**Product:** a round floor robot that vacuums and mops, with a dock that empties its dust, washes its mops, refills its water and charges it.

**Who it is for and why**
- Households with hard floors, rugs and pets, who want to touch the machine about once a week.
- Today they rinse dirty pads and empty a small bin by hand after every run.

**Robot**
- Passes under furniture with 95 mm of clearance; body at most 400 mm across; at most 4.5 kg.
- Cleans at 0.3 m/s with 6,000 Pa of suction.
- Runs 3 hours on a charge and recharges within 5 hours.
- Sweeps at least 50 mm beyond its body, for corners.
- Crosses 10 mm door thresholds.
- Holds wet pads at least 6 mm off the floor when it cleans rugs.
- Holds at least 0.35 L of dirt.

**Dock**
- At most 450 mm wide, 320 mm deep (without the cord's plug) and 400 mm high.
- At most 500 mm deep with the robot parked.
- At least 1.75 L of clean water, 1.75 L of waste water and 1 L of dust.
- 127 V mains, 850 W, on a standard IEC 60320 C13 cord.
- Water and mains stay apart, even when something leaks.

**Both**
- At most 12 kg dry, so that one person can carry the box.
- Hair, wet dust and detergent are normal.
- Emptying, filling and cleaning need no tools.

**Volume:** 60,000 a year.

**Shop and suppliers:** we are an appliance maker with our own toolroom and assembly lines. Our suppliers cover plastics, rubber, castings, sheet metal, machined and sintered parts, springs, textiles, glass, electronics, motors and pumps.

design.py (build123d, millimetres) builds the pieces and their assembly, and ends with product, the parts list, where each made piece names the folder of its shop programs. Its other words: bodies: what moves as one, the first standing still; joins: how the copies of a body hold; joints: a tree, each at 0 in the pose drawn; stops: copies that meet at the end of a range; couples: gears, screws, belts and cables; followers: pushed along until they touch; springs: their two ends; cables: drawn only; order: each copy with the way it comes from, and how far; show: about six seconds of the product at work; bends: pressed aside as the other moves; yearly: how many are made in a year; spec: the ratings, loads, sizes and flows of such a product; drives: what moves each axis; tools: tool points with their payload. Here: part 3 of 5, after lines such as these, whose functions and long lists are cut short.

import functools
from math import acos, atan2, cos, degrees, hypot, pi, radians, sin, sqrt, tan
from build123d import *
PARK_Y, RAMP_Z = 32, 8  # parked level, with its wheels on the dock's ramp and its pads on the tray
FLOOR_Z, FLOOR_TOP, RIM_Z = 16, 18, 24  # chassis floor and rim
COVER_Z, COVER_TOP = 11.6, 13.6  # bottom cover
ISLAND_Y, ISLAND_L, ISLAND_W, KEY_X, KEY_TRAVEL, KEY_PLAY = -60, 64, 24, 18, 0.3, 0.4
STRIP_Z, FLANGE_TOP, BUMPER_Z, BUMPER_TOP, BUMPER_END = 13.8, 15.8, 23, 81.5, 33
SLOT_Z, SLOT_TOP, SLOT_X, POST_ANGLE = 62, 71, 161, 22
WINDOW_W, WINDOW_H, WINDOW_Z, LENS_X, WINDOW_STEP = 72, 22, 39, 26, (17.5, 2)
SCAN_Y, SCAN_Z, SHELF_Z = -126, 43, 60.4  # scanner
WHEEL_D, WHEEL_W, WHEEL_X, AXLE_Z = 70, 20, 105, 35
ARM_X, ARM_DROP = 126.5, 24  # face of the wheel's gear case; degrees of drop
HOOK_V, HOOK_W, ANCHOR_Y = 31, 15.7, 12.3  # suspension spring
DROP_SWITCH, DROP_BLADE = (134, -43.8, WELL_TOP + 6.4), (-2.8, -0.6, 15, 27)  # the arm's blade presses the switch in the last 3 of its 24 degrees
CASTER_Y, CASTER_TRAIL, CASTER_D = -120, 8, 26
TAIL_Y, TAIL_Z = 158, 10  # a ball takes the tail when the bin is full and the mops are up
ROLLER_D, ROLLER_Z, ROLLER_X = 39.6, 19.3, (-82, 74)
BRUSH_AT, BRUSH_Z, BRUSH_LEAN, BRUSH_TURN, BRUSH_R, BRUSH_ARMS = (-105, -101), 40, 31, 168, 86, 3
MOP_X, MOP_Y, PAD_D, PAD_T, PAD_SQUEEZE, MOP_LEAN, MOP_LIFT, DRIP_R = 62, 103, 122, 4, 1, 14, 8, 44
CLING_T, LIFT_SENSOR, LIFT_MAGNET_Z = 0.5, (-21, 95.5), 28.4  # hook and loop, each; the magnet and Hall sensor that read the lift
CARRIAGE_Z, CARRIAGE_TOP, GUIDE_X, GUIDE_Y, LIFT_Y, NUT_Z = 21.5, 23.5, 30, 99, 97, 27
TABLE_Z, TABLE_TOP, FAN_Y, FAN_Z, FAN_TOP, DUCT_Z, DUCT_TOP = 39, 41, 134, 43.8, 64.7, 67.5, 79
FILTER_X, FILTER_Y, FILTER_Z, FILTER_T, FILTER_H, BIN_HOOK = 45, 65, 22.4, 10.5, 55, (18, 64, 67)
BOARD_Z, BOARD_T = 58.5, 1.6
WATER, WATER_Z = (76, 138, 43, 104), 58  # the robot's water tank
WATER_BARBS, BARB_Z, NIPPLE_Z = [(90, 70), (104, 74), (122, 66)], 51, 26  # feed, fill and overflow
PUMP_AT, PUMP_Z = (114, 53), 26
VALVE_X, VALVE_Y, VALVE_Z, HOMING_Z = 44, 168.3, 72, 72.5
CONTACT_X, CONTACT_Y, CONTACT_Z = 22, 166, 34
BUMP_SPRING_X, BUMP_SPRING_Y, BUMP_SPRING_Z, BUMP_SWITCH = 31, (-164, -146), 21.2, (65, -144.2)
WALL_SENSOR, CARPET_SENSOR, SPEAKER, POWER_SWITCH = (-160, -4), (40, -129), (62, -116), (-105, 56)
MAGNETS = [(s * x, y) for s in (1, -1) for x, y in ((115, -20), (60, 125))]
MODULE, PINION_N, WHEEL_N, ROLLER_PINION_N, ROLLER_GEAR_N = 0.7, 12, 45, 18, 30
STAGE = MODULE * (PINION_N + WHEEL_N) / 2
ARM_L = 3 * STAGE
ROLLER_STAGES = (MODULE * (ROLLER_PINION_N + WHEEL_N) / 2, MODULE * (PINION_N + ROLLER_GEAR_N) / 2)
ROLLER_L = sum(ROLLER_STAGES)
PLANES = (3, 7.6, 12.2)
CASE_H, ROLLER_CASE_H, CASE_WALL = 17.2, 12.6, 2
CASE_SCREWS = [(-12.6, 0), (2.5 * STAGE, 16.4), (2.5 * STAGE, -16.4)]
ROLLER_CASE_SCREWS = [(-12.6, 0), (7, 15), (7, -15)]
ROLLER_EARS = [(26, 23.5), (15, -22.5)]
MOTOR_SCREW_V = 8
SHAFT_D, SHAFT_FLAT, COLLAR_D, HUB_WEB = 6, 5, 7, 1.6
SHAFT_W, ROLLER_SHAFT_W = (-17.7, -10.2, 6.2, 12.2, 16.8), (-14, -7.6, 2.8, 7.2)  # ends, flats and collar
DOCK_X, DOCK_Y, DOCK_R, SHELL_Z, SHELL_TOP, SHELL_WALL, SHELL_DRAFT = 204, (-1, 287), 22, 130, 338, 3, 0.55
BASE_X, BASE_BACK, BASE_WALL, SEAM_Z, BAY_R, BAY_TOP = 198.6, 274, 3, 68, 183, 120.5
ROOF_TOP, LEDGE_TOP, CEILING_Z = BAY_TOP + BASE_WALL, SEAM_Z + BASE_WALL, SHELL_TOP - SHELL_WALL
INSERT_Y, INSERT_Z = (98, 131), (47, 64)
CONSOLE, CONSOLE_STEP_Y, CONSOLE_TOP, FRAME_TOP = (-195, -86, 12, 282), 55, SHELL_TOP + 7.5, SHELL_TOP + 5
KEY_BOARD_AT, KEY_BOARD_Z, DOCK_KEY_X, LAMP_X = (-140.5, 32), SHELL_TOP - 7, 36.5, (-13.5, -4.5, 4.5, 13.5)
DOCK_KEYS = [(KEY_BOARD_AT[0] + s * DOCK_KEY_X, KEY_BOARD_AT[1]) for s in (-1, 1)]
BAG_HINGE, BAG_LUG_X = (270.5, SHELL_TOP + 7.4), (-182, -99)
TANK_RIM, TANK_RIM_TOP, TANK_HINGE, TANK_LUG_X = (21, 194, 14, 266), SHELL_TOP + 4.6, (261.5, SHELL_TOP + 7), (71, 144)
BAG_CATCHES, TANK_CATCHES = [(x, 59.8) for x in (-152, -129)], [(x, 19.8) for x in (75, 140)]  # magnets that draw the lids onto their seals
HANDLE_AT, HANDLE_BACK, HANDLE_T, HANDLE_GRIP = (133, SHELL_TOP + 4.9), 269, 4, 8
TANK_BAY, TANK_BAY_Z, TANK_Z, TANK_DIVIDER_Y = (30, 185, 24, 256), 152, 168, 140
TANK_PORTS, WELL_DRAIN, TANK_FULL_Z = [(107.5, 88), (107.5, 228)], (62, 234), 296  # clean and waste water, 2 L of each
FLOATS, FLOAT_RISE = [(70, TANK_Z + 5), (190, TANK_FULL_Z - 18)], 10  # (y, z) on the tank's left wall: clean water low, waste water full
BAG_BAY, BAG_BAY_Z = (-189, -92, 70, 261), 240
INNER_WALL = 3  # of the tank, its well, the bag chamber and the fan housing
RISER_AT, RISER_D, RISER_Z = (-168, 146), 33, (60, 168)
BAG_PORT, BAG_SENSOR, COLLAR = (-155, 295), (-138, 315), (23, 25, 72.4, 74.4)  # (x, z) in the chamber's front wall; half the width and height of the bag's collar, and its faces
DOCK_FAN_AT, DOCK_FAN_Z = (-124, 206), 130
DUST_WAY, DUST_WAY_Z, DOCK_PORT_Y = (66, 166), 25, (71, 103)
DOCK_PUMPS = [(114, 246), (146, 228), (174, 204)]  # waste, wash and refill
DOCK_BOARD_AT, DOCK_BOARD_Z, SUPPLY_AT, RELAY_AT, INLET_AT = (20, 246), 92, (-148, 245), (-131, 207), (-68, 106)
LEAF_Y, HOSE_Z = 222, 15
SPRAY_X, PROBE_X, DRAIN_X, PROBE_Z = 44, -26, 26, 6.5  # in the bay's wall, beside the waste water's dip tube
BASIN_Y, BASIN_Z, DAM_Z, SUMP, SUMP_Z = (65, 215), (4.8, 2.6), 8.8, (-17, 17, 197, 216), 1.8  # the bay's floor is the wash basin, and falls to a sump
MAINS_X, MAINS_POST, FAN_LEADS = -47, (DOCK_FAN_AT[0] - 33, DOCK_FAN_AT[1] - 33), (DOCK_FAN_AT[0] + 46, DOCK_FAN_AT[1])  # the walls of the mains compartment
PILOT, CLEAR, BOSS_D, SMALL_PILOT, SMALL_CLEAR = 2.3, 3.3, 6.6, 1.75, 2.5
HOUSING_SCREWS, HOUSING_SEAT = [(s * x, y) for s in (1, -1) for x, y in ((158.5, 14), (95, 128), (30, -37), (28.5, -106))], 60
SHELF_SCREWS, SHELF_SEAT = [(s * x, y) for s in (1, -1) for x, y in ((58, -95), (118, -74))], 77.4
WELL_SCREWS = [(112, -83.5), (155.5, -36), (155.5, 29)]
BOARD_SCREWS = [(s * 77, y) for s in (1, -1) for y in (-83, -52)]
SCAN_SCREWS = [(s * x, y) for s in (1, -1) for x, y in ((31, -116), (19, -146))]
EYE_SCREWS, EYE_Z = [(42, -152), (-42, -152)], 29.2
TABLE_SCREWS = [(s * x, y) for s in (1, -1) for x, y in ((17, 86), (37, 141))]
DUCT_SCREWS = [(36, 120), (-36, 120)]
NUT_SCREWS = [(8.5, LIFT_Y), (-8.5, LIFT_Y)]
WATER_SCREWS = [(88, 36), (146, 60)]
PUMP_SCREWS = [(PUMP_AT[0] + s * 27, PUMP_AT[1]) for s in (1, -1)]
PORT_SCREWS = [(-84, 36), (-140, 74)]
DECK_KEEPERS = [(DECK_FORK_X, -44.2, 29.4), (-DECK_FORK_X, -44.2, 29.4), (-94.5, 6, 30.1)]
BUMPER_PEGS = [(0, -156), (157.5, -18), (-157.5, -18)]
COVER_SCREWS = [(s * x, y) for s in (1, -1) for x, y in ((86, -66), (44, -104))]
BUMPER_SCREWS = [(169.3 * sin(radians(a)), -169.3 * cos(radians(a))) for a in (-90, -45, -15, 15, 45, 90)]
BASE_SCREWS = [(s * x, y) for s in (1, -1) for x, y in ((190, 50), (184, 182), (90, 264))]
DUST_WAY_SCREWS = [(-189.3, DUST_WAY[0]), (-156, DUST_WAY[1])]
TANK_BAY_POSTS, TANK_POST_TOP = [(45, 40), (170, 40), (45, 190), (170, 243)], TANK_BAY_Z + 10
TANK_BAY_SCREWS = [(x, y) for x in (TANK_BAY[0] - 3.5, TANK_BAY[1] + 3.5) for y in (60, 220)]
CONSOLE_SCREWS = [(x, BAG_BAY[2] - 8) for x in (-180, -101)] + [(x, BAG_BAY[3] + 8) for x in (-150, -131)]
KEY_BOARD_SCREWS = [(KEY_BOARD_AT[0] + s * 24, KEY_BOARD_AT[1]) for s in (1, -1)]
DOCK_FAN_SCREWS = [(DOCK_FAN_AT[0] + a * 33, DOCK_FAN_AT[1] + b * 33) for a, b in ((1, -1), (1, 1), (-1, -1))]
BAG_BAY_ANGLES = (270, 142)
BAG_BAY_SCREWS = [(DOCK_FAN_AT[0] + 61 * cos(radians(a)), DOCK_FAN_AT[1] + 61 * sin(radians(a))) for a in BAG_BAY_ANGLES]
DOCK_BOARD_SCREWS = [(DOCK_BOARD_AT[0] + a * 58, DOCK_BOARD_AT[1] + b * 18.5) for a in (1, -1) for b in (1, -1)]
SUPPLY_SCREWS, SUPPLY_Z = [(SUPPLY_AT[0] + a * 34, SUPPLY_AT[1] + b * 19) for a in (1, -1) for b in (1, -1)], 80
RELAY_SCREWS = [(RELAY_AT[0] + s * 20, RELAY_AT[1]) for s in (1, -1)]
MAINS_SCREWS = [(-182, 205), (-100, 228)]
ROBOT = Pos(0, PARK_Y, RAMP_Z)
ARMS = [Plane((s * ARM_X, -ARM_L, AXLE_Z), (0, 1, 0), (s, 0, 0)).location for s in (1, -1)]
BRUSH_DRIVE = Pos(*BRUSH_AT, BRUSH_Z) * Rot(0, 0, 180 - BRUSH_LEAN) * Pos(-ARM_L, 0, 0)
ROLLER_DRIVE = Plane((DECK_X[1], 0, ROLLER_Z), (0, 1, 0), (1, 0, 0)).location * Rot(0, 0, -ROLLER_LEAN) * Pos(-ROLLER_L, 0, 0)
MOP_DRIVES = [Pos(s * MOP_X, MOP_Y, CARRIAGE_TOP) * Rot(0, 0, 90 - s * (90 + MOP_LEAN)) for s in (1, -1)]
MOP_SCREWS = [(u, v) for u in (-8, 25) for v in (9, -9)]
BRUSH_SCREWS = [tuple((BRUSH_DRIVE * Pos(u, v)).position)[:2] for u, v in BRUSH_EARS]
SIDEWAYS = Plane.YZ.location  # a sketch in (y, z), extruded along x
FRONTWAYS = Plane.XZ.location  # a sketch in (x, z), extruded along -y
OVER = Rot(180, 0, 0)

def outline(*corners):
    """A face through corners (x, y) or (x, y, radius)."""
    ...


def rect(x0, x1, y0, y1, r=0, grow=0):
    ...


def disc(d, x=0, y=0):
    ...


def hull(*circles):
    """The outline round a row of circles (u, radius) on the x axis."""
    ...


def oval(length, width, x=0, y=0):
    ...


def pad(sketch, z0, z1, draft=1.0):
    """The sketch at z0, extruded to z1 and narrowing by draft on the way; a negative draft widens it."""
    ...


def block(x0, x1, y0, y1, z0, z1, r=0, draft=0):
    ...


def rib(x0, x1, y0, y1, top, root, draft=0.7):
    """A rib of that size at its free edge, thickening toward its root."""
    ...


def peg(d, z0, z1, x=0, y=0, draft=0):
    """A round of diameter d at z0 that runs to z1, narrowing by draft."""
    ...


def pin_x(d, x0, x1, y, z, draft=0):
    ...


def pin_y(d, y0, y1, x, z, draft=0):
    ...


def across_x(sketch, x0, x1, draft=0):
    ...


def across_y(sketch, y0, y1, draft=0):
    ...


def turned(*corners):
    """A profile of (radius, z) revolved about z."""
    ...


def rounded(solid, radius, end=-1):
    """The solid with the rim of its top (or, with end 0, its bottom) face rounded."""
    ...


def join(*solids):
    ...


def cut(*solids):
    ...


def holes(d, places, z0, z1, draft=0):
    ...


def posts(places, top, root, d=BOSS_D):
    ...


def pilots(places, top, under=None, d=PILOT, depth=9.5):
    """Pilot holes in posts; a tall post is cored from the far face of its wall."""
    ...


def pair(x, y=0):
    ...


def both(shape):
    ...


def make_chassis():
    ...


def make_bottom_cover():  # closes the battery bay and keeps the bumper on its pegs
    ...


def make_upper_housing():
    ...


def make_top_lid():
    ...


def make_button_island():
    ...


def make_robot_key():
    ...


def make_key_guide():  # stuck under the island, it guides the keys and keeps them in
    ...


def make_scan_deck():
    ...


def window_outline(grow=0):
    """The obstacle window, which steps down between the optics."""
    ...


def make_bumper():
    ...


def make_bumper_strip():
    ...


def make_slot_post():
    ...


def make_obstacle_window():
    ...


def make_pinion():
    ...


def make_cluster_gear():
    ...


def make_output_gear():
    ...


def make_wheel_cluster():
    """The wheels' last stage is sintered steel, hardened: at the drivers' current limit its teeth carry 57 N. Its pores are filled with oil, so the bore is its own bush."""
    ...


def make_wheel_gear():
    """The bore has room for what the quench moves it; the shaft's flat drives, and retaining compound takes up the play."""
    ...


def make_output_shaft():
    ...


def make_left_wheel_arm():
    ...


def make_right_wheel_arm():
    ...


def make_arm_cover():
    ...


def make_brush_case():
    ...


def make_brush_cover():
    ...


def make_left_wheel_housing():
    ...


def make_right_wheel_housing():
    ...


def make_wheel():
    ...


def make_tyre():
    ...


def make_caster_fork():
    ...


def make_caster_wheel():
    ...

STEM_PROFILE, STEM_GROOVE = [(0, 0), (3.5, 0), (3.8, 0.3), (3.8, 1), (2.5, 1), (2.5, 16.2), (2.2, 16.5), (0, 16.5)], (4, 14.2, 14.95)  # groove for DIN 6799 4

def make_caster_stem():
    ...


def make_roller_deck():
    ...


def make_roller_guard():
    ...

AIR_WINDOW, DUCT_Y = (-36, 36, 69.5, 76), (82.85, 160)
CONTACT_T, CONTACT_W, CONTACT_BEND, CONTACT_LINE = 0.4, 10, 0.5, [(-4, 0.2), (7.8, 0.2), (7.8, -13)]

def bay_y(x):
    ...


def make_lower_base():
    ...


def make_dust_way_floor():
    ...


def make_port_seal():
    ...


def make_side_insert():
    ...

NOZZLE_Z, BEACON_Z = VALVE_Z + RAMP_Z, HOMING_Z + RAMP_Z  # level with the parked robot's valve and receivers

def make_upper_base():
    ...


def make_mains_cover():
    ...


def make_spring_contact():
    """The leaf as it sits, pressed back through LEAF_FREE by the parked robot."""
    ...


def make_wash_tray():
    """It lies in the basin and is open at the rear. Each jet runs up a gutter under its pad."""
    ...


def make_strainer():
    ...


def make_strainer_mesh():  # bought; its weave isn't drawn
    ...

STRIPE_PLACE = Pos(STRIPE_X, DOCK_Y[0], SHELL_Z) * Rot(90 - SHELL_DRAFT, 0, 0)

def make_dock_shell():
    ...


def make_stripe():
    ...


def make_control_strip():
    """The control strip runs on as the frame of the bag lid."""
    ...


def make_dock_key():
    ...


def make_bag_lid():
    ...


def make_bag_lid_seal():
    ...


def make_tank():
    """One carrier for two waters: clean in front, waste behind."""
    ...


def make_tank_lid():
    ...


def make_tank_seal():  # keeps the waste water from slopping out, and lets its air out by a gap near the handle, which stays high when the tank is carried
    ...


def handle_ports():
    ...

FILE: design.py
def make_tank_handle():
    (y, z), half, (x0, x1) = HANDLE_AT, 4.5, (TANK_RIM[0] - 0.7, TANK_RIM[1] + 0.7)
    outer, inner = lambda grow: rect(x0, x1, 0, HANDLE_BACK + HANDLE_GRIP - HANDLE_T, 22, HANDLE_T + grow), lambda grow: rect(x0, x1, 0, HANDLE_BACK, 22, grow)
    band = (outer(0) - inner(0)) & rect(0, 220, y - 10, 300)
    with BuildPart() as handle:
        join(rounded(pad(band, z, z + half, 1.5), 1), pad(band, z, z - half, 1.5))
        cut(across_x(rect(y - 12, y, z - 6, z + 6) - disc(2 * half + 0.02, y, z), 0, 220), *[p for ports in handle_ports().values() for p in ports])
        cut(pad((outer(-2.4) - inner(2.4)) & rect(x0 + 7, x1 - 7, y, 300), z - half, z + 1.5))  # the grip is a channel
    return handle.part

# ---- Dock: inside
def make_tank_well():
    top, mouth = CEILING_Z, TANK_Z - 0.6
    with BuildPart() as well:
        join(pad(rect(*TANK_BAY, 20, INNER_WALL), top, TANK_BAY_Z, 0.55), pad(rect(*TANK_BAY, 20, 7), top, top - 2.2, 0), *posts(TANK_BAY_SCREWS, top - 11, top - 1, 6.2))
        cut(pad(rect(*TANK_BAY, 20), top, TANK_BAY_Z + INNER_WALL, 0.55))
        # The screws sit on chimneys, so what leaks leaves by the drain. The O-rings' sockets have a lead-in of 20 degrees.
        join(*holes(21.6, TANK_PORTS, TANK_BAY_Z + 1, mouth, 1), *holes(4.4, TANK_PORTS + [WELL_DRAIN], TANK_BAY_Z - 8, TANK_BAY_Z, -1), *holes(13.4, TANK_BAY_POSTS, TANK_BAY_Z + 1, TANK_POST_TOP + INNER_WALL, 1))
        cut(*holes(15, TANK_PORTS, TANK_BAY_Z + INNER_WALL, TANK_Z, -1), *holes(18.6, TANK_PORTS, mouth, mouth - 6, 20), *holes(2.6, TANK_PORTS + [WELL_DRAIN], TANK_BAY_Z - 8, TANK_BAY_Z + INNER_WALL, -0.55),
            *holes(8.6, TANK_BAY_POSTS, TANK_BAY_Z, TANK_POST_TOP, 1), *holes(CLEAR, TANK_BAY_POSTS, TANK_POST_TOP, TANK_POST_TOP + INNER_WALL), *pilots(TANK_BAY_SCREWS, top))
    return well.part


def bag_port_boss():
    return pin_y(RISER_D + 2, BAG_BAY[2] - 1, BAG_BAY[2] - 11, *BAG_PORT, 1)


def bag_chamber_ports():
    return [pin_y(RISER_D - 3, BAG_BAY[2] + 1.5, 20, *BAG_PORT), pin_y(6.1, BAG_BAY[2] + 1.5, 20, *BAG_SENSOR)]


def make_bag_chamber():
    """Its rim rises through shell and control strip to the lid's seal. The bag's collar slides down two rails, which wedge its ring onto the port."""
    top, floor, (fan_x, fan_y), (port_x, port_z), (half, high, _, back), wall = CEILING_Z, BAG_BAY_Z + INNER_WALL, DOCK_FAN_AT, BAG_PORT, COLLAR, BAG_BAY[2]
    rail = rect(half + 0.8, half + 2.2, wall - 1, back + 2) + rect(half - 3, half + 2.2, back + 0.6, back + 2)
    with BuildPart() as chamber:
        join(pad(rect(*BAG_BAY, 8, INNER_WALL), top, BAG_BAY_Z, 0.55), pad(rect(*BAG_BAY, 8, 2), top, FRAME_TOP, 0.55), block(BAG_BAY[0] - 4, BAG_BAY[1] + 4, BAG_BAY[2] - 14, BAG_BAY[3] + 13, top - 2, top, 10), *posts(CONSOLE_SCREWS, top - 11, top - 1, 6.2), bag_port_boss())
        cut(pad(rect(*BAG_BAY, 8), FRAME_TOP, floor, 0.55))
        join(*[rib(x - 0.6, x + 0.6, 90, 236, BAG_BAY_Z + 7, BAG_BAY_Z + 1) for x in (-176, -152, -98)], *[Pos(port_x, 0) * side for side in both(pad(rail, port_z + high, floor - 1, -0.55))],
             rib(port_x - 0.7, port_x + 0.7, wall - 1, back + 1, port_z - high, floor - 1))
        cut(*[pad(disc(44, fan_x, fan_y) & rect(fan_x + k - 2, fan_x + k + 2, 0, 300), BAG_BAY_Z, floor, 0) for k in range(-18, 19, 6)], *bag_chamber_ports(), *holes(CLEAR, BAG_BAY_SCREWS, BAG_BAY_Z, floor), *pilots(CONSOLE_SCREWS, top))
    return chamber.part


def make_motor_filter():
    """Open-cell foam over the grille: it guards the fan if the bag tears."""
    with BuildPart() as foam:
        join(block(-26, 26, -30, 30, 0, 4, 3))
    return foam.part


def exhaust_plan(grow=0):
    return Pos(DOCK_FAN_AT[0], DOCK_FAN_Z + 35) * rect(-25, 25, -25, 25, 5, grow)


def fan_housing_ports():
    slots = [across_y(Pos(DOCK_FAN_AT[0] + x, DOCK_FAN_Z + z) * rect(-2.5, 2.5, -10, 10), DOCK_FAN_AT[1] - 40, DOCK_FAN_AT[1] - 46, -1) for x in range(-21, 22, 7) for z in (23.5, 46.5)]  # of the grille
    return {"-Y": [across_y(exhaust_plan(), DOCK_FAN_AT[1] - 45, 100, -1), *slots]}


def make_fan_housing():
    with BuildPart() as housing:
        join(peg(114, BAG_BAY_Z, DOCK_FAN_Z, *DOCK_FAN_AT, 0.6), *posts(BAG_BAY_SCREWS, BAG_BAY_Z - 11, BAG_BAY_Z, 6.4), *[Pos(*DOCK_FAN_AT) * Rot(0, 0, a) * block(55, 59, -1, 1, BAG_BAY_Z, BAG_BAY_Z - 10, draft=1) for a in BAG_BAY_ANGLES])
        cut(peg(114 - 2 * INNER_WALL, BAG_BAY_Z, DOCK_FAN_Z + 2.2, *DOCK_FAN_AT, 0.6))
        join(pad(disc(74, *DOCK_FAN_AT) - disc(70.6, *DOCK_FAN_AT), DOCK_FAN_Z + 2, DOCK_FAN_Z + 6, 1),
             *[Pos(*DOCK_FAN_AT) * Rot(0, 0, a) * rib(51.4, 57, -0.5, 0.5, DOCK_FAN_Z + 95, DOCK_FAN_Z + 1, 0.52) & peg(112, BAG_BAY_Z, DOCK_FAN_Z, *DOCK_FAN_AT, 0.6) for a in (30, 120, 210, 330)],  # the ribs centre the fan
             rib(DOCK_FAN_AT[0] - 36, DOCK_FAN_AT[0] + 36, DOCK_FAN_AT[1] - 43, DOCK_FAN_AT[1] - 41.4, DOCK_FAN_Z + 62, DOCK_FAN_Z + 1, 0.52) & peg(112, BAG_BAY_Z, DOCK_FAN_Z, *DOCK_FAN_AT, 0.6))  # the grille behind the exhaust filter keeps fingers off the fan
        cut(*holes(CLEAR, DOCK_FAN_SCREWS, DOCK_FAN_Z, DOCK_FAN_Z + 2.2), peg(10, DOCK_FAN_Z, DOCK_FAN_Z + 3, *FAN_LEADS), *pilots(BAG_BAY_SCREWS, BAG_BAY_Z), *fan_housing_ports()["-Y"])
    return housing.part


def make_dock_fan_ring():
    with BuildPart() as ring:
        join(peg(70, 0, 7))
        cut(peg(48, 0, 7))
    return ring.part


def make_pump_sleeve():
    with BuildPart() as sleeve:
        join(peg(31.5, 0, 20, draft=-0.7))
        cut(peg(23.8, 2, 20), peg(14, 0, 2))
    return sleeve.part


def make_dock_board():
    with BuildPart() as board:
        join(block(-62, 62, -24, 24, 0, BOARD_T, 2))
        cut(*holes(3.2, [(x - DOCK_BOARD_AT[0], y - DOCK_BOARD_AT[1]) for x, y in DOCK_BOARD_SCREWS], 0, BOARD_T))
    return board.part


def make_key_board():
    with BuildPart() as board:
        join(block(-45, 45, -12, 12, 0, BOARD_T, 2))
        cut(*holes(2.4, [(x - KEY_BOARD_AT[0], 0) for x, _ in KEY_BOARD_SCREWS], 0, BOARD_T))
    return board.part


WHEEL_SPRING_Y = (-54.7, ANCHOR_Y)
WHEEL_SPRING = {"wire": 0.9, "outer": 7, "active_coils": 36, "free_length": 44, "fitted_length": round(WHEEL_SPRING_Y[1] - WHEEL_SPRING_Y[0], 1), "ends": "hooks"}
BUMPER_SPRING = {"wire": 0.4, "outer": 6, "active_coils": 10, "free_length": 24, "fitted_length": BUMP_SPRING_Y[1] - BUMP_SPRING_Y[0], "ends": "closed"}


def tube(outer, inner, length):
    with BuildPart() as part:
        join(peg(outer, 0, length))
        cut(peg(inner, 0, length))
    return part.part


def make_wheel_spring():
    return tube(WHEEL_SPRING["outer"], WHEEL_SPRING["outer"] - 2 * WHEEL_SPRING["wire"], WHEEL_SPRING["fitted_length"])


def make_bumper_spring():
    return tube(BUMPER_SPRING["outer"], BUMPER_SPRING["outer"] - 2 * BUMPER_SPRING["wire"], BUMPER_SPRING["fitted_length"])


STANDPIPE, RISER = (10, 8, 160), (RISER_D, RISER_D - 3, RISER_Z[1] - RISER_Z[0])


def make_riser():
    return tube(*RISER)


def make_standpipe():
    return tube(*STANDPIPE)


def make_battery_pad():
    with BuildPart() as foam:
        join(block(-40, 40, -16, 16, 0, 3, 2))
    return foam.part


def bought(adds, cuts=()):
    with BuildPart() as part:
        join(*adds)
        if cuts:
            cut(*cuts)
    return part.part


def screw(d, length, head, high, tip):
    body = turned((0, -length), (d / 2 - min(tip, d * 0.4), -length), (d / 2, tip - length), (d / 2, 0), (head / 2, 0), (head / 2, high * 0.5), (head * 0.33, high), (0, high))
    return bought([body], [Rot(0, 0, a) * block(-head * 0.27, head * 0.27, -d * 0.1, d * 0.1, high * 0.4, high) for a in (0, 90)])


def dowel(d, length):
    return bought([turned((0, 0), (d * 0.4, 0), (d / 2, d * 0.1), (d / 2, length - d * 0.1), (d * 0.4, length), (0, length))])


def motor_can(d, length):
    tags = [block(s * d * 0.33 - 0.2, s * d * 0.33 + 0.2, -1.3, 1.3, -length - 2.5, -length) for s in (1, -1)]
    return bought([rounded(peg(d, 3 - length, 0), 0.9), peg(d - 1, -length, 3 - length), peg(10, 0, 2), peg(8, -length - 1.6, -length), *tags], [peg(2.34, -length - 2, 3), *holes(2.5, [(0, s * MOTOR_SCREW_V) for s in (1, -1)], -3.6, 0)])


WHEEL_MOTOR_L, ROLLER_MOTOR_L, BRUSH_MOTOR_L = 32.6, 37.8, 12.3


def make_wheel_motor():
    return motor_can(27.7, WHEEL_MOTOR_L)


def make_roller_motor():
    return motor_can(27.7, ROLLER_MOTOR_L)


def make_brush_motor():
    return motor_can(24.4, BRUSH_MOTOR_L)


def make_wheel_rotor():
    return bought([peg(2.3, -WHEEL_MOTOR_L - 7.5, 12), peg(12, -WHEEL_MOTOR_L - 7.5, -WHEEL_MOTOR_L - 4.8)])  # with the encoder's magnet


def make_encoder_board():
    back = -WHEEL_MOTOR_L - 2.5
    return bought([peg(26, back - 1.2, back), block(-4, 4, 7.5, 11.5, back - 5, back), *[Rot(0, 0, a) * block(6.8, 8.4, -2, 2, back - 4.4, back) for a in (180, 270)]], [peg(5, back - 2, back)])


def make_roller_rotor():
    return bought([peg(2.3, -ROLLER_MOTOR_L, 12)])


def make_brush_rotor():
    return bought([peg(2.3, -BRUSH_MOTOR_L, 8)])


def make_mop_motor():
    return bought([block(-14.5, 31.5, -16, 16, 0, 25, 3), peg(10, -0.8, 0), pin_x(24.4, 31, 62.5, 0, 12.5), pin_x(9.8, 62, 65, 0, 12.5), *[block(62, 67, s * 8 - 0.25, s * 8 + 0.25, 11.1, 13.9) for s in (1, -1)]],
                  [peg(6.1, -1, 23), *holes(3, MOP_SCREWS, 0, 5)])


def make_mop_shaft():
    return bought([peg(6, -14, 22.9)], [block(2.5, 4, -4, 4, -14, -3)])


def make_lift_motor():
    return bought([block(-6, 6, -5, 5, 0, 9), peg(12, 9, 24) & block(-6, 6, -5, 5, 9, 24)], [peg(4.06, 0, 6), *holes(1.6, [(4.5, 0), (-4.5, 0)], 0, 2.5)])


def make_lift_screw():
    return bought([peg(4, -21, 5.9)])


def make_lift_nut():
    return bought([peg(7, -4.5, 0), pad(oval(22, 8), 0, 1.5, 0)], [peg(4.06, -5, 2), *holes(SMALL_CLEAR, [(x, 0) for x, _ in NUT_SCREWS], 0, 2)])


def make_blower():
    high = FAN_TOP - FAN_Z
    return bought([peg(60, 0, high), block(6, 30, 0, 33.5, 0, high), peg(34, -11, 0)], [peg(56, 2, high - 2), block(8, 28, 0, 34, 2, high - 2), peg(26, high - 3, high), peg(3.06, -9, 3)])


def impeller(d, z0, z1, blades):
    return [peg(d, z0, z0 + 1.2), *[Rot(0, 0, k * 360 / blades) * Pos(d * 0.2, 0) * Rot(0, 0, 50) * block(0, d * 0.33, -0.4, 0.4, z0, z1) for k in range(blades)]]


def make_blower_rotor():
    return bought([peg(3, -8.9, 6), *impeller(48, 3, 17, 9)])


def make_scanner_base():
    ears = [pad(Rot(0, 0, degrees(atan2(y - SCAN_Y, x))) * hull((0, 4), (hypot(x, y - SCAN_Y), 3.5)), 0, 2, 0) for x, y in SCAN_SCREWS]
    return bought([peg(42, 0, 17), *ears], [peg(5.06, 3, 17), *holes(CLEAR, [(x, y - SCAN_Y) for x, y in SCAN_SCREWS], 0, 2)])


def make_scanner_cover():
    return bought([rounded(peg(41, 17, 34), 2)], [peg(38, 17, 32.5)])


def make_scanner_head():
    return bought([peg(5, 3.1, 18), peg(35, 17.6, 19), block(-11, 11, -12, 8, 19, 31, 2), *[pin_y(8, -15, -11, x, 23.5) for x in (-5.5, 5.5)]])


def make_obstacle_module():
    return bought([block(-33, 33, -163.4, -153, EYE_Z, EYE_Z + 19.5), across_y(Pos(0, WINDOW_Z) * window_outline(-1.4), -163.4, -164.6), block(-46, 46, -156, -151, EYE_Z, EYE_Z + 2), *holes(7.6, EYE_SCREWS, EYE_Z, EYE_Z + 2), *[pin_y(15, -163, -167.6, s * LENS_X, WINDOW_Z) for s in (1, -1)]],
                  [*holes(CLEAR, EYE_SCREWS, EYE_Z, EYE_Z + 2), *[pin_y(11, -166.4, -168, s * LENS_X, WINDOW_Z) for s in (1, -1)]])


def make_optic():
    return bought([peg(11, 0, 1)])


def make_battery():
    cells = [pin_x(18.8, x0, x1, y, z) for x0, x1 in ((-66.5, -0.5), (0.5, 66.5)) for y in (-9.1, 9.1) for z in (9.4, 27.9)]
    return bought([*cells, block(-66, 66, -9.1, 9.1, 0, 37.3), block(-66, 66, -17, 17, 9.4, 27.9)])


LEVER_AT, LEVER_FREE = (-5.4, 4.3), 12


def make_microswitch():
    return bought([block(-6.4, 6.4, -1.5, 5, 0, 5.8), *[block(x - 0.5, x + 0.5, -5, -1, 2.7, 3.1) for x in (-5.08, 0, 5.08)]], [*holes(2, [(3.25, 0), (-3.25, 0)], 0, 5.8), block(-6, -4.8, 3.6, 5, 1.2, 4.6), peg(0.7, 0.4, 5.4, *LEVER_AT)])


def make_switch_lever():
    return bought([peg(0.6, 0.45, 5.35), block(-0.1, 0.1, 0, 1.1, 1.3, 4.5), block(-0.1, 11, 0.9, 1.1, 1.3, 4.5)])


def make_tact_switch():
    return bought([block(-3, 3, -3, 3, 0, 3.5)], [peg(3.6, 1.5 - KEY_TRAVEL, 3.5)])


def make_tact_plunger():
    return bought([peg(3.5, 1.5, 5)])


def make_power_switch():
    barbs, tabs = both(across_y(outline((9.4, -2.05), (10.15, -2.3), (9.4, -8)), -2.9, 2.9)), [block(x - 0.4, x + 0.4, -2.4, 2.4, -20, -12.5) for x in (0, -7)]
    return bought([block(-10.5, 10.5, -7.5, 7.5, 0, 2, 1), block(-9.45, 9.45, -6.35, 6.35, -12.5, 0), *barbs, *tabs], [block(-8.45, 8.45, -5.65, 5.65, -4.6, 2), pin_y(1.3, -6.1, 6.1, 0, 1)])


def make_rocker():
    face = disc(16.6) & outline((0, 1.3), (8.3, 2.8), (8.3, -2), (-8.3, -2), (-8.3, 2.8))
    return bought([Pos(0, 0, 1) * Rot(0, -10, 0) * across_y(face, -5.5, 5.5), pin_y(1.2, -6.05, 6.05, 0, 1)])


def make_tail_castor():
    return bought([rounded(peg(18, 0, 9.5), 2), peg(22, -2, 0), peg(19, -2, -2.5)], [Pos(0, 0, -0.5) * Solid.make_sphere(6.1)])


def make_tail_ball():
    return bought([Pos(0, 0, -0.5) * Solid.make_sphere(6)])


def make_cliff_sensor():
    return bought([block(-8, 8, -4, 4, 0, 10)], holes(4, [(3.2, 0), (-3.2, 0)], 0, 2))


def make_wall_sensor():
    return bought([block(-4, 4, -6, 6, 0, 35)], [pin_x(4.5, -4, -3, 0, z) for z in (24, 31)])


def make_carpet_sensor():
    return bought([peg(12, 0, 9)])


def make_speaker():
    return bought([peg(20, 0, 2.5), peg(12, 2.5, 4)], [peg(17, 0, 1, draft=60)])


def make_homing_receiver():
    """A fin parts the two receivers' views; the emitter over it talks to the dock."""
    return bought([block(-10, 10, 0, 5, -4.5, 4.5), *[pin_y(5, 5, 7.5, x, 0) for x in (-5, 5)], block(-0.5, 0.5, 5, 10.5, -4, 0.5), pin_y(3, 5, 9, 0, 2.4)])


def make_lift_sensor():
    return bought([block(-3.5, 3.5, -4.5, 4.5, 0, 3)])


def make_hook_disc():
    return bought([peg(PAD_D - 10, 0, CLING_T)], [peg(24, 0, CLING_T), *[Rot(0, 0, a) * peg(7, 0, CLING_T, DRIP_R) for a in range(0, 360, 30)]])


def make_loop_disc():
    return tube(PAD_D, 24, CLING_T)


def hose_clip(barb, hose):
    """A spring band with its two ears, drawn with the end of the hose that it squeezes"""
    return bought([peg(hose, 0, 4), *[Rot(0, 0, a) * block(hose / 2 - 0.4, hose / 2 + 2, -0.2, 0.2, 0.8, 3.2) for a in (70, 110)]], [peg(barb, 0, 4)])


def make_fill_valve():
    """Its funnel gathers the dock's nozzle from 4 mm off centre."""
    return bought([pin_y(14, -10, 0, 0, 0), pin_y(3.3, -17, -10, 0, 0)], [pin_y(12, 0, -5.5, 0, 0, 37.7), pin_y(1.8, -18, 0, 0, 0)])


def make_water_pump():
    return bought([block(-22, 22, -9, 9, 0, 19, 4), pad(oval(61, 7), 0, 2, 0), pin_x(3.2, -26, -21, 6, 13), pin_x(3.2, 21, 26, -6, 13)], holes(CLEAR, [(27, 0), (-27, 0)], 0, 2))


def make_filter():
    pleats = [block(x - 0.8, x + 0.8, y0, y1, 3, FILTER_H - 3) for x in range(-40, 41, 4) for y0, y1 in ((-1, 3), (7, 12))]
    return bought([block(-FILTER_X, FILTER_X, 0, FILTER_T, 0, FILTER_H)], pleats)


def make_filter_gasket():
    return bought([across_y(rect(-FILTER_X, FILTER_X, 0, FILTER_H, 0, 4) - rect(-FILTER_X, FILTER_X, 0, FILTER_H), 1, FILTER_T - 1)])


def flanged_bush(length):
    return bought([peg(14, 0, 2), peg(10, 2 - length, 0)], [peg(6.04, -length, 2)])


def make_keeper_washer():
    return tube(12, 4.3, 1)


def make_stem_clip():
    return bought([peg(9, 0, 0.7)], [peg(4, 0, 0.7), block(0, 5, -1.7, 1.7, 0, 0.7)])


def make_o_ring():
    return bought([Solid.make_torus(7, 1)])


def make_dock_fan():
    return bought([peg(66, 0, 58), rounded(peg(102, 58, 97.8), 6)], [peg(97, 70, 94), peg(36, 90, 98), peg(8.06, 4, 71), *[Rot(0, 0, a) * block(36, 46, -9, 9, 57, 71) for a in range(0, 360, 60)]])


def make_dock_fan_rotor():
    return bought([peg(8, 4.1, 80), *impeller(90, 76, 88, 9)])


def make_dock_pump():
    return bought([peg(24.4, 0, 31), peg(27, 31, 52), *holes(4.5, [(6, 0), (-6, 0)], 52, 60), block(-4, 4, 11, 16, 22, 28)], holes(2.5, [(6, 0), (-6, 0)], 53, 60))


def make_power_supply():
    places = [(x - SUPPLY_AT[0], y - SUPPLY_AT[1]) for x, y in SUPPLY_SCREWS]
    return bought([block(-38, 38, -23, 23, 0, 1.6), block(-10, 12, -11, 11, 1.6, 22), peg(16, 1.6, 25, 22, 6), *holes(10, [(-20, 8), (-20, -6)], 1.6, 18), block(31, 37, -8, 8, 1.6, 11), block(-37, -31, -6, 6, 1.6, 10)], holes(3.2, places, 0, 2))


def make_fan_relay():
    return bought([block(-15, 15, -11, 11, 0, 18, 1), pad(oval(48, 9), 0, 2, 0)], holes(CLEAR, [(20, 0), (-20, 0)], 0, 2))


def make_mains_inlet():  # IEC 60320 C14
    return bought([block(-15.5, 15.5, -18, 18, 0, 3, 2), block(-13.65, 13.65, -15.9, 15.9, -24, 0, 2), *[block(x - 0.4, x + 0.4, y - 3, y + 3, -32, -24) for x, y in ((-7, 2), (7, 2), (0, 9))],
                   *[across_y(outline((s * 13.6, -3.3), (s * 14.3, -3.3), (s * 13.6, -9)), -4, 4) for s in (1, -1)]],
                  [block(-12.2, 12.2, -3, 13, -14, 3, 2) - Compound([block(x - 1, x + 1, y - 2, y + 2, -14, -1) for x, y in ((-7, 3), (7, 3), (0, 7))])])


def make_refill_nozzle():
    """The stem floats in the body on a spring, which presses the tip into the robot's funnel."""
    face = PARK_Y + VALVE_Y
    return bought([pin_y(10, face + 4, face + 14.5, 0, 0), pin_y(4, face - 2, face + 4, 0, 0), pin_y(4.5, face + 14.5, face + 21.5, 0, 0)], [pin_y(2, face - 10, face + 25, 0, 0)])


def make_nozzle_tip():
    return bought([Pos(0, PARK_Y + VALVE_Y, 0) * BACKWARD * turned((1, -5.2), (2.2, -5.2), (4.7, -2.4), (4.7, 1), (2, 1), (2, -2), (1, -2))])


def wall_fitting(reach):
    """A body through the bay's wall, and a barb behind it."""
    return [pin_y(6, -reach, 4.5, 0, HOSE_Z), pin_y(4.5, 4.5, 11.5, 0, HOSE_Z)]


def make_spray_nozzle():
    return bought([*wall_fitting(7), peg(6.4, 4.2, HOSE_Z + 3.2, 0, -7)], [pin_y(2.5, -7, 12, 0, HOSE_Z), peg(2.6, 5, HOSE_Z + 1.5, 0, -7), pin_y(1.5, -11, -7, 0, 6)])


def make_dip_tube():
    return bought([*wall_fitting(7), peg(6.4, SUMP_Z + 1.2, HOSE_Z + 3.2, 0, -7)], [pin_y(3, -7, 12, 0, HOSE_Z), peg(4, 0, HOSE_Z + 1.8, 0, -7)])


def make_drain_spout():
    return bought(wall_fitting(4), [pin_y(3, -5, 12, 0, HOSE_Z)])


def make_level_probe():
    return bought([pin_y(6, -4, 6, 0, HOSE_Z), block(-4, 4, -8, -3, HOSE_Z - 4, HOSE_Z + 3.2, 1), *holes(1.5, pair(2.2, -5.5), PROBE_Z, HOSE_Z)])


def make_float_cage():
    return bought([block(0, 14, -7, 7, 0, FLOAT_RISE + 18)], [peg(11.6, 1.5, FLOAT_RISE + 16.5, 7), block(3, 11, -8, 8, 1.5, FLOAT_RISE + 16.5)])


def make_float():
    return bought([peg(11, 1.5, 16.5, 7)])


def make_reed_switch():
    return bought([block(-5, 0, -9, 9, -3.5, 3.5)])


def make_bag_sensor():
    return bought([pin_y(6, BAG_BAY[2] - 12, BAG_BAY[2] + 0.2, *BAG_SENSOR)])


def make_dust_hose():  # its corrugations aren't drawn
    (x, z), start = BAG_PORT, (*RISER_AT, RISER_Z[1] - 15)
    with BuildPart() as hose:
        with BuildLine():
            FilletPolyline(start, (*RISER_AT, RISER_Z[1] + 32), (x, 26, RISER_Z[1] + 32), (x, 26, z), (x, BAG_BAY[2] - 0.5, z), radius=30)
        with BuildSketch(Plane(start)):
            Circle(RISER[1] / 2 - 0.05)
            Circle(RISER[1] / 2 - 1.5, mode=Mode.SUBTRACT)
        sweep()
    return hose.part


def make_exhaust_filter():
    face = DOCK_FAN_AT[1] - 59
    pleats = [across_y(Pos(DOCK_FAN_AT[0] + x, DOCK_FAN_Z + 35) * rect(-0.8, 0.8, -20, 20), face + y0, face + y1) for x in range(-20, 21, 4) for y0, y1 in ((-1, 5), (10, 16))]
    return bought([across_y(exhaust_plan(-1), face, face + 15)], pleats)


def make_exhaust_gasket():
    return bought([across_y(exhaust_plan(0.7) - exhaust_plan(-1), DOCK_FAN_AT[1] - 58, DOCK_FAN_AT[1] - 45)])


def make_beacon():
    """A fin parts the left beam from the right one; the receiver over it hears the robot."""
    return bought([across_y(rect(-12, 12, -5, 5, 2), 213.8, 221), *[pin_y(5, 212, 214, x, 0) for x in (-5, 5)], block(-0.5, 0.5, 209, 214, -4, 0.5), pin_y(3, 212, 214, 0, 2.6)])


def make_tank_valve():
    return bought([peg(10, 0, 9)], [peg(5, 0, 6), pin_x(2, -6, 6, 0, 7.5), peg(2, 5, 8)])


def make_dust_bag():
    (x0, x1, _, y1), back = BAG_BAY, COLLAR[3]
    body = lambda grow: rect(x0, x1, back + 0.6, y1, 14, grow)
    return bought([rounded(pad(body(-3), BAG_BAY_Z + 7, CEILING_Z - 3, 0), 3), pin_y(RISER_D, back, back + 4, *BAG_PORT)], [pad(body(-4), BAG_BAY_Z + 8, CEILING_Z - 5, 0), pin_y(RISER_D - 3, back, back + 6, *BAG_PORT)])


def make_bag_collar():
    """Pulling its tab draws a shutter over the hole before the bag comes out; the shutter isn't drawn"""
    half, high, front, back = COLLAR
    return bought([across_y(Pos(*BAG_PORT) * (rect(-half, half, -high, high, 2) + rect(-10, 10, 0, high + 14, 3)), front, back)], [pin_y(RISER_D - 3, front, back, *BAG_PORT)])


def make_collar_ring():
    return bought([pin_y(RISER_D + 6, COLLAR[2] - 2.8, COLLAR[2], *BAG_PORT)], [pin_y(RISER_D - 3, 0, COLLAR[2], *BAG_PORT)])


# ---- Where the copies stand
def on_robot(places, z, turn=Location()):
    return [ROBOT * Pos(x, y, z) * turn for x, y, *_ in places]


def on_dock(places, z, turn=Location()):
    return [Pos(x, y, z) * turn for x, y, *_ in places]


def in_frame(frame, places, z, turn=Location()):
    return [frame * Pos(u, v, z) * turn for u, v in places]


TRAINS = [ROBOT * place for place in (*ARMS, BRUSH_DRIVE)]  # left wheel, right wheel, side brush
ROLLER_TRAIN = ROBOT * ROLLER_DRIVE
ROLLER_PHASE = 180 / ROLLER_GEAR_N
ROLLER_OUT = ROLLER_TRAIN * Pos(ROLLER_L, 0, 0) * Rot(0, 0, ROLLER_PHASE)
ROLLER_AXIS = ROBOT * Pos(0, 0, ROLLER_Z)
CASTER = ROBOT * Pos(0, CASTER_Y, 0)
BRUSH = ROBOT * Pos(*BRUSH_AT) * Rot(0, 0, BRUSH_TURN)
MOPS = [ROBOT * place for place in MOP_DRIVES]
SWITCHES = on_robot(pair(*BUMP_SWITCH), FLOOR_TOP, Rot(0, 0, 180)) + [ROBOT * Plane((s * DROP_SWITCH[0] + 2.9, *DROP_SWITCH[1:]), (0, 0, -1), (-1, 0, 0)).location for s in (1, -1)]
TACT_SWITCHES = on_robot(pair(KEY_X, ISLAND_Y), BOARD_Z + BOARD_T) + on_dock(DOCK_KEYS, KEY_BOARD_Z + BOARD_T)
BACKWARD = Rot(-90, 0, 0)  # z to +y
FILL_VALVE = ROBOT * Pos(VALVE_X, VALVE_Y, VALVE_Z)
HOMING = ROBOT * Pos(0, DUCT_Y[1], DUCT_TOP) * Rot(-1, 0, 0) * Pos(0, 0, HOMING_Z - DUCT_TOP)  # on the air duct's drafted back
SMALL_CLIPS = on_robot(WATER_BARBS, BARB_Z + 0.5) + on_robot(pair(MOP_X, MOP_Y + DRIP_R) + WATER_BARBS[2:], NIPPLE_Z - 4.5) + [FILL_VALVE * Pos(0, -16, 0) * BACKWARD]
SPRAYS, (DIP_TUBE, DRAIN_SPOUT, LEVEL_PROBE) = [Pos(x, bay_y(x), 0) for x in (SPRAY_X, -SPRAY_X)], [Pos(x, bay_y(x), 0) for x in (0, DRAIN_X, PROBE_X)]
WALL_LEAN = Rot(0, -0.55, 0)  # the draft of the tank and its well
CAGES = [Pos(TANK_BAY[0] + 1 + INNER_WALL, y, TANK_RIM_TOP) * WALL_LEAN * Pos(0, 0, z - TANK_RIM_TOP) for y, z in FLOATS]
REEDS = [Pos(TANK_BAY[0] - INNER_WALL, y, CEILING_Z) * WALL_LEAN * Pos(0, 0, z + 9 + rise - CEILING_Z) for (y, z), rise in zip(FLOATS, (FLOAT_RISE, 0))]  # both are open while the tank is out
CLIPS = (on_dock(TANK_PORTS + [WELL_DRAIN], TANK_BAY_Z - 7.5) + on_dock([(x + s * 6, y) for x, y in DOCK_PUMPS for s in (1, -1)], LEDGE_TOP + 57)
         + [place * Pos(0, 6.5, HOSE_Z) * BACKWARD for place in (*SPRAYS, DIP_TUBE, DRAIN_SPOUT)] + [Pos(VALVE_X, PARK_Y + VALVE_Y + 16.5, NOZZLE_Z) * BACKWARD])
MOTOR_HOLES = [(0, s * MOTOR_SCREW_V) for s in (1, -1)]
SCREW_SIZES = {"Screw 2.9x9.5": ("TAPPING 2.9x9.5", 2.9, 9.5, 5.5, 2.4, 2.3), "Screw 2.9x13": ("TAPPING 2.9x13", 2.9, 13, 5.5, 2.4, 2.3),
               "Screw 2.2x9.5": ("TAPPING 2.2x9.5", 2.2, 9.5, 4.2, 1.8, 1.75), "Screw 2.2x6.5": ("TAPPING 2.2x6.5", 2.2, 6.5, 4.2, 1.8, 1.75),
               "Screw M2.5x5": ("ISO7045 M2.5x5", 2.5, 5, 5, 2.1, 0.3), "Screw M3x6": ("ISO7045 M3x6", 3, 6, 5.6, 2.4, 0.36), "Screw M1.6x4": ("ISO7045 M1.6x4", 1.6, 4, 3.2, 1.3, 0.19)}
TRAIN_NAMES = ("left wheel", "right wheel", "side brush")

SCREWS = {
    "Screw 2.9x9.5": {"housing": on_robot(HOUSING_SCREWS, HOUSING_SEAT + 2), "shelf": on_robot(SHELF_SCREWS, SHELF_SEAT + 2), "wells": on_robot([p for x, y in WELL_SCREWS for p in pair(x, y)], AXLE_Z + 2),
                      "board": on_robot(BOARD_SCREWS, BOARD_Z + BOARD_T), "scanner": on_robot(SCAN_SCREWS, SCAN_Z + 2), "obstacle": on_robot(EYE_SCREWS, EYE_Z + 2), "table": on_robot(TABLE_SCREWS, TABLE_TOP),
                      "duct": on_robot(DUCT_SCREWS, DUCT_Z + 1.5), "water": on_robot(WATER_SCREWS, WATER_Z + 2), "brush": on_robot(BRUSH_SCREWS, BRUSH_Z + CASE_H),
                      "pump": on_robot(PUMP_SCREWS + PORT_SCREWS, PUMP_Z + 2), "keepers": [ROBOT * Pos(x, y, z + 1) for x, y, z in DECK_KEEPERS], "cover": on_robot(BUMPER_PEGS + COVER_SCREWS, COVER_Z, OVER),
                      "base": on_dock(BASE_SCREWS + pair(CONTACT_X, LEAF_Y), LEDGE_TOP), "dust way": on_dock(DUST_WAY_SCREWS, DUST_WAY_Z - 2, OVER), "tank well": on_dock(TANK_BAY_POSTS, TANK_POST_TOP + INNER_WALL),
                      "shell": on_dock(TANK_BAY_SCREWS, SHELL_TOP), "dock fan": on_dock(DOCK_FAN_SCREWS, DOCK_FAN_Z + 2.2), "chamber": on_dock(BAG_BAY_SCREWS, BAG_BAY_Z + INNER_WALL),
                      "dock board": on_dock(DOCK_BOARD_SCREWS, DOCK_BOARD_Z + BOARD_T), "supply": on_dock(SUPPLY_SCREWS, SUPPLY_Z + 1.6), "relay": on_dock(RELAY_SCREWS, SUPPLY_Z + 2), "mains cover": on_dock(MAINS_SCREWS, ROOF_TOP + 2)},
    "Screw 2.9x13": {"console": on_dock(CONSOLE_SCREWS, SHELL_TOP + 2)},
    "Screw 2.2x9.5": {**{name + " cover": in_frame(train, CASE_SCREWS, CASE_H + 2) for name, train in zip(TRAIN_NAMES, TRAINS)}, "roller cover": in_frame(ROLLER_TRAIN, ROLLER_CASE_SCREWS, ROLLER_CASE_H + 2),
                      "roller case": in_frame(ROLLER_TRAIN, ROLLER_EARS, ROLLER_CASE_H),
                      "bumper": on_robot(BUMPER_SCREWS, STRIP_Z, OVER), "key board": on_dock(KEY_BOARD_SCREWS, KEY_BOARD_Z, OVER)},
    "Screw 2.2x6.5": {"contacts": on_robot(pair(CONTACT_X, CONTACT_Y), CONTACT_Z + CONTACT_T), "nut": on_robot(NUT_SCREWS, NUT_Z + 1.5)},
    # The machine screws have a locking patch.
    "Screw M2.5x5": {**{name + " motor": in_frame(train, MOTOR_HOLES, CASE_WALL) for name, train in zip((*TRAIN_NAMES, "roller"), (*TRAINS, ROLLER_TRAIN))},
                     **{name + " hub": in_frame(train, [(ARM_L, 0)], SHAFT_W[0] - HUB_WEB, OVER) for name, train in zip(TRAIN_NAMES[:2], TRAINS)}, "roller hub": in_frame(ROLLER_OUT, [(0, 0)], ROLLER_SHAFT_W[0] - HUB_WEB, OVER)},
    "Screw M3x6": {"mops": [p for place in MOPS for p in in_frame(place, MOP_SCREWS, CARRIAGE_Z - CARRIAGE_TOP, OVER)]},
    "Screw M1.6x4": {"lift": on_robot(pair(4.5, LIFT_Y), TABLE_Z, OVER)}}


def each(places, piece):
    return [place * piece for place in places]


def screws_of(size):
    return each([place for places in SCREWS[size].values() for place in places], screw(*SCREW_SIZES[size][1:]))


if __name__ == "__main__":
    assembly = Compound(children=[
        make_lower_base(),  # Lower base-1
        make_upper_base(),  # Upper base-1
        make_dock_shell(),  # Dock shell-1
        STRIPE_PLACE * Pos(0, 0, -1) * make_stripe(),  # Stripe-1
        *each([Plane((s * (BASE_X - 0.6), sum(INSERT_Y) / 2, sum(INSERT_Z) / 2), (0, 1, 0), (s, 0, 0)).location for s in (1, -1)], make_side_insert()),  # Side insert
        make_dust_way_floor(),  # Dust way floor-1
        make_port_seal(),  # Port seal-1
        *each(on_dock(pair(CONTACT_X, LEAF_Y), SEAM_Z), make_spring_contact()),  # Spring contact
        make_wash_tray(),  # Wash tray-1
        make_strainer(),  # Strainer-1
        make_strainer_mesh(),  # Strainer mesh-1
        *each(SPRAYS, make_spray_nozzle()),  # Spray nozzle
        DIP_TUBE * make_dip_tube(),  # Dip tube-1
        DRAIN_SPOUT * make_drain_spout(),  # Drain spout-1
        LEVEL_PROBE * make_level_probe(),  # Level probe-1
        Pos(VALVE_X, 0, NOZZLE_Z) * make_refill_nozzle(),  # Refill nozzle-1
        Pos(VALVE_X, 0, NOZZLE_Z) * make_nozzle_tip(),  # Nozzle tip-1
        *each(CLIPS, hose_clip(4.5, 7)),  # Hose clip
        Pos(0, 0, BEACON_Z) * make_beacon(),  # Beacon-1
        Pos(INLET_AT[0], BASE_BACK, INLET_AT[1]) * BACKWARD * Rot(0, 0, 180) * make_mains_inlet(),  # Mains inlet-1
        Pos(*SUPPLY_AT, SUPPLY_Z) * make_power_supply(),  # Power supply-1
        Pos(*RELAY_AT, SUPPLY_Z) * make_fan_relay(),  # Fan relay-1
        make_mains_cover(),  # Mains cover-1
        Pos(*DOCK_BOARD_AT, DOCK_BOARD_Z) * make_dock_board(),  # Dock board-1
        *each(on_dock(DOCK_PUMPS, LEDGE_TOP), make_pump_sleeve()),  # Pump sleeve
        *each(on_dock(DOCK_PUMPS, LEDGE_TOP + 2), make_dock_pump()),  # Dock pump
        Pos(*RISER_AT, RISER_Z[0]) * make_riser(),  # Riser-1
        make_dust_hose(),  # Dust hose-1
        make_fan_housing(),  # Fan housing-1
        make_exhaust_filter(),  # Exhaust filter-1
        make_exhaust_gasket(),  # Exhaust gasket-1
        *each([Pos(*DOCK_FAN_AT, z) for z in (DOCK_FAN_Z + 2.2, BAG_BAY_Z - 7)], make_dock_fan_ring()),  # Dock fan ring
        Pos(*DOCK_FAN_AT, DOCK_FAN_Z + 7.2) * make_dock_fan(),  # Dock fan-1
        Pos(*DOCK_FAN_AT, DOCK_FAN_Z + 7.2) * make_dock_fan_rotor(),  # Dock fan rotor-1
        make_bag_chamber(),  # Bag chamber-1
        Pos(DOCK_FAN_AT[0] - 1, DOCK_FAN_AT[1], BAG_BAY_Z + INNER_WALL) * make_motor_filter(),  # Motor filter-1
        make_bag_sensor(),  # Bag sensor-1
        make_dust_bag(),  # Dust bag-1
        make_bag_collar(),  # Bag collar-1
        make_collar_ring(),  # Collar ring-1
        make_tank_well(),  # Tank well-1
        *each(REEDS, make_reed_switch()),  # Reed switch
        make_control_strip(),  # Control strip-1
        Pos(*KEY_BOARD_AT, KEY_BOARD_Z) * make_key_board(),  # Key board-1
        *each(on_dock(DOCK_KEYS, KEY_BOARD_Z + BOARD_T + 5), make_dock_key()),  # Dock key
        make_bag_lid(),  # Bag lid-1
        Pos(0, 0, BAG_HINGE[1] - 3.8) * make_bag_lid_seal(),  # Bag lid seal-1
        make_tank(),  # Tank-1
        make_tank_lid(),  # Tank lid-1
        Pos(0, 0, TANK_HINGE[1] - 3.8) * make_tank_seal(),  # Tank seal-1
        *each(on_dock(BAG_CATCHES, FRAME_TOP - 2) + on_dock(BAG_CATCHES, BAG_HINGE[1] - 2.2) + on_dock(TANK_CATCHES, TANK_RIM_TOP - 2) + on_dock(TANK_CATCHES, TANK_HINGE[1] - 2.2), bought([peg(5, 0, 2)])),  # Catch magnet
        make_tank_handle(),  # Tank handle-1
        Pos(*TANK_PORTS[0], TANK_Z + 1) * make_tank_valve(),  # Tank valve-1
        Pos(*TANK_PORTS[1], TANK_Z + 1) * make_standpipe(),  # Standpipe-1
        *each(CAGES, make_float_cage()),  # Float cage
        *each(CAGES, make_float()),  # Float
        *each(on_dock(TANK_PORTS, TANK_Z - 8), make_o_ring()),  # Tank O-ring
        *each([Pos(x, *BAG_HINGE) * SIDEWAYS for x in (BAG_LUG_X[0] - 13, BAG_LUG_X[1] - 11)], dowel(2, 24)),  # Lid pin
        *each([Pos(x, *TANK_HINGE) * SIDEWAYS for x in (TANK_LUG_X[0] - 15, TANK_LUG_X[1] - 1)], dowel(2, 16)),  # Tank pin
        *each([Pos(x, *HANDLE_AT) * SIDEWAYS for x in (TANK_RIM[0] - 4, TANK_RIM[1] - 6)], dowel(3, 10)),  # Handle pin
        ROBOT * make_chassis(),  # Chassis-1
        ROBOT * make_bottom_cover(),  # Bottom cover-1
        ROBOT * make_upper_housing(),  # Upper housing-1
        ROBOT * make_top_lid(),  # Top lid-1
        *each(on_robot(MAGNETS, 77.4) + on_robot(MAGNETS, 79.4), bought([peg(6, 0, 2)])),  # Lid magnet
        ROBOT * Pos(0, ISLAND_Y) * make_button_island(),  # Button island-1
        *each(on_robot(pair(KEY_X, ISLAND_Y), 0), make_robot_key()),  # Robot key
        ROBOT * Pos(0, ISLAND_Y, 78) * make_key_guide(),  # Key guide-1
        *each(TACT_SWITCHES, make_tact_switch()),  # Tact switch
        *each(TACT_SWITCHES, make_tact_plunger()),  # Tact plunger
        ROBOT * Pos(*POWER_SWITCH, 77) * make_power_switch(),  # Power switch-1
        ROBOT * Pos(*POWER_SWITCH, 77) * make_rocker(),  # Rocker-1
        ROBOT * make_scan_deck(),  # Scan deck-1
        ROBOT * make_bumper(),  # Bumper-1
        ROBOT * make_bumper_strip(),  # Bumper strip-1
        *each([ROBOT * Rot(0, 0, s * POST_ANGLE) * SIDEWAYS for s in (1, -1)], make_slot_post()),  # Slot post
        *each(on_robot(pair(BUMP_SPRING_X, BUMP_SPRING_Y[0]), BUMP_SPRING_Z, BACKWARD), make_bumper_spring()),  # Bumper spring
        *each(SWITCHES, make_microswitch()),  # Microswitch
        *each([place * Pos(*LEVER_AT) * Rot(0, 0, LEVER_FREE) for place in SWITCHES], make_switch_lever()),  # Switch lever
        ROBOT * make_obstacle_module(),  # Obstacle module-1
        ROBOT * Pos(0, -164.6, WINDOW_Z) * FRONTWAYS * make_obstacle_window(),  # Obstacle window-1
        *each(on_robot(pair(LENS_X, -166.4), WINDOW_Z, FRONTWAYS), make_optic()),  # Optic
        ROBOT * Pos(0, SCAN_Y, SCAN_Z) * make_scanner_base(),  # Scanner base-1
        ROBOT * Pos(0, SCAN_Y, SCAN_Z) * make_scanner_cover(),  # Scanner cover-1
        ROBOT * Pos(0, SCAN_Y, SCAN_Z) * make_scanner_head(),  # Scanner head-1
        TRAINS[0] * make_left_wheel_arm(),  # Left wheel arm-1
        TRAINS[1] * make_right_wheel_arm(),  # Right wheel arm-1
        *each(TRAINS[:2], make_arm_cover()),  # Arm cover
        TRAINS[2] * make_brush_case(),  # Brush case-1
        TRAINS[2] * make_brush_cover(),  # Brush cover-1
        *each(TRAINS[:2], make_wheel_motor()),  # Wheel motor
        *each(TRAINS[:2], make_wheel_rotor()),  # Wheel rotor
        *each([TRAINS[0], TRAINS[1] * Rot(0, 0, 180)], make_encoder_board()),  # Encoder board
        TRAINS[2] * make_brush_motor(),  # Brush motor-1
        TRAINS[2] * make_brush_rotor(),  # Brush rotor-1
        *each([train * Pos(0, 0, PLANES[0] - 0.4) for train in TRAINS], make_pinion()),  # Pinion
        *each([train * Pos(STAGE, 0, PLANES[0]) for train in TRAINS] + [TRAINS[2] * Pos(2 * STAGE, 0, PLANES[1]), ROLLER_TRAIN * Pos(ROLLER_STAGES[0], 0, 11.7) * OVER], make_cluster_gear()),  # Cluster gear
        *each([train * Pos(2 * STAGE, 0, PLANES[1]) for train in TRAINS[:2]], make_wheel_cluster()),  # Wheel cluster
        *each([train * Pos((k + 1) * STAGE, 0, w) for train in TRAINS for k, w in enumerate((1, 2.3))], dowel(2, 16)),  # Pin
        *each([train * Pos(ARM_L, 0, PLANES[2]) for train in TRAINS[:2]], make_wheel_gear()),  # Wheel gear
        TRAINS[2] * Pos(ARM_L, 0, PLANES[2]) * make_output_gear(),  # Output gear-1
        *each([train * Pos(ARM_L, 0, 0) for train in TRAINS], make_output_shaft()),  # Output shaft
        *each([train * place for train in TRAINS for place in (Pos(ARM_L, 0, 4), Pos(ARM_L, 0, -8) * OVER)], flanged_bush(6)),  # Bush
        *each([train * Pos(ARM_L, 0, WHEEL_X - ARM_X) for train in TRAINS[:2]], make_wheel()),  # Wheel
        *each([train * Pos(ARM_L, 0, WHEEL_X - ARM_X) for train in TRAINS[:2]], make_tyre()),  # Tyre
        ROBOT * make_left_wheel_housing(),  # Left wheel housing-1
        ROBOT * make_right_wheel_housing(),  # Right wheel housing-1
        *each(on_robot(pair(ARM_X + HOOK_W, WHEEL_SPRING_Y[0]), AXLE_Z + HOOK_V, BACKWARD), make_wheel_spring()),  # Wheel spring
        CASTER * make_caster_fork(),  # Caster fork-1
        CASTER * Pos(0, -CASTER_TRAIL, CASTER_D / 2) * SIDEWAYS * make_caster_wheel(),  # Caster wheel-1
        CASTER * Pos(-10, -CASTER_TRAIL, CASTER_D / 2) * SIDEWAYS * dowel(3, 20),  # Caster axle-1
        CASTER * Pos(0, 0, 26) * make_caster_stem(),  # Caster stem-1
        CASTER * Pos(0, 0, 26 + STEM_GROOVE[1] + 0.02) * make_stem_clip(),  # Stem clip-1
        ROBOT * Pos(0, TAIL_Y, TAIL_Z) * make_tail_castor(),  # Tail castor-1
        ROBOT * Pos(0, TAIL_Y, TAIL_Z) * make_tail_ball(),  # Tail ball-1
        ROBOT * make_roller_deck(),  # Roller deck-1
        ROBOT * make_roller_guard(),  # Roller guard-1
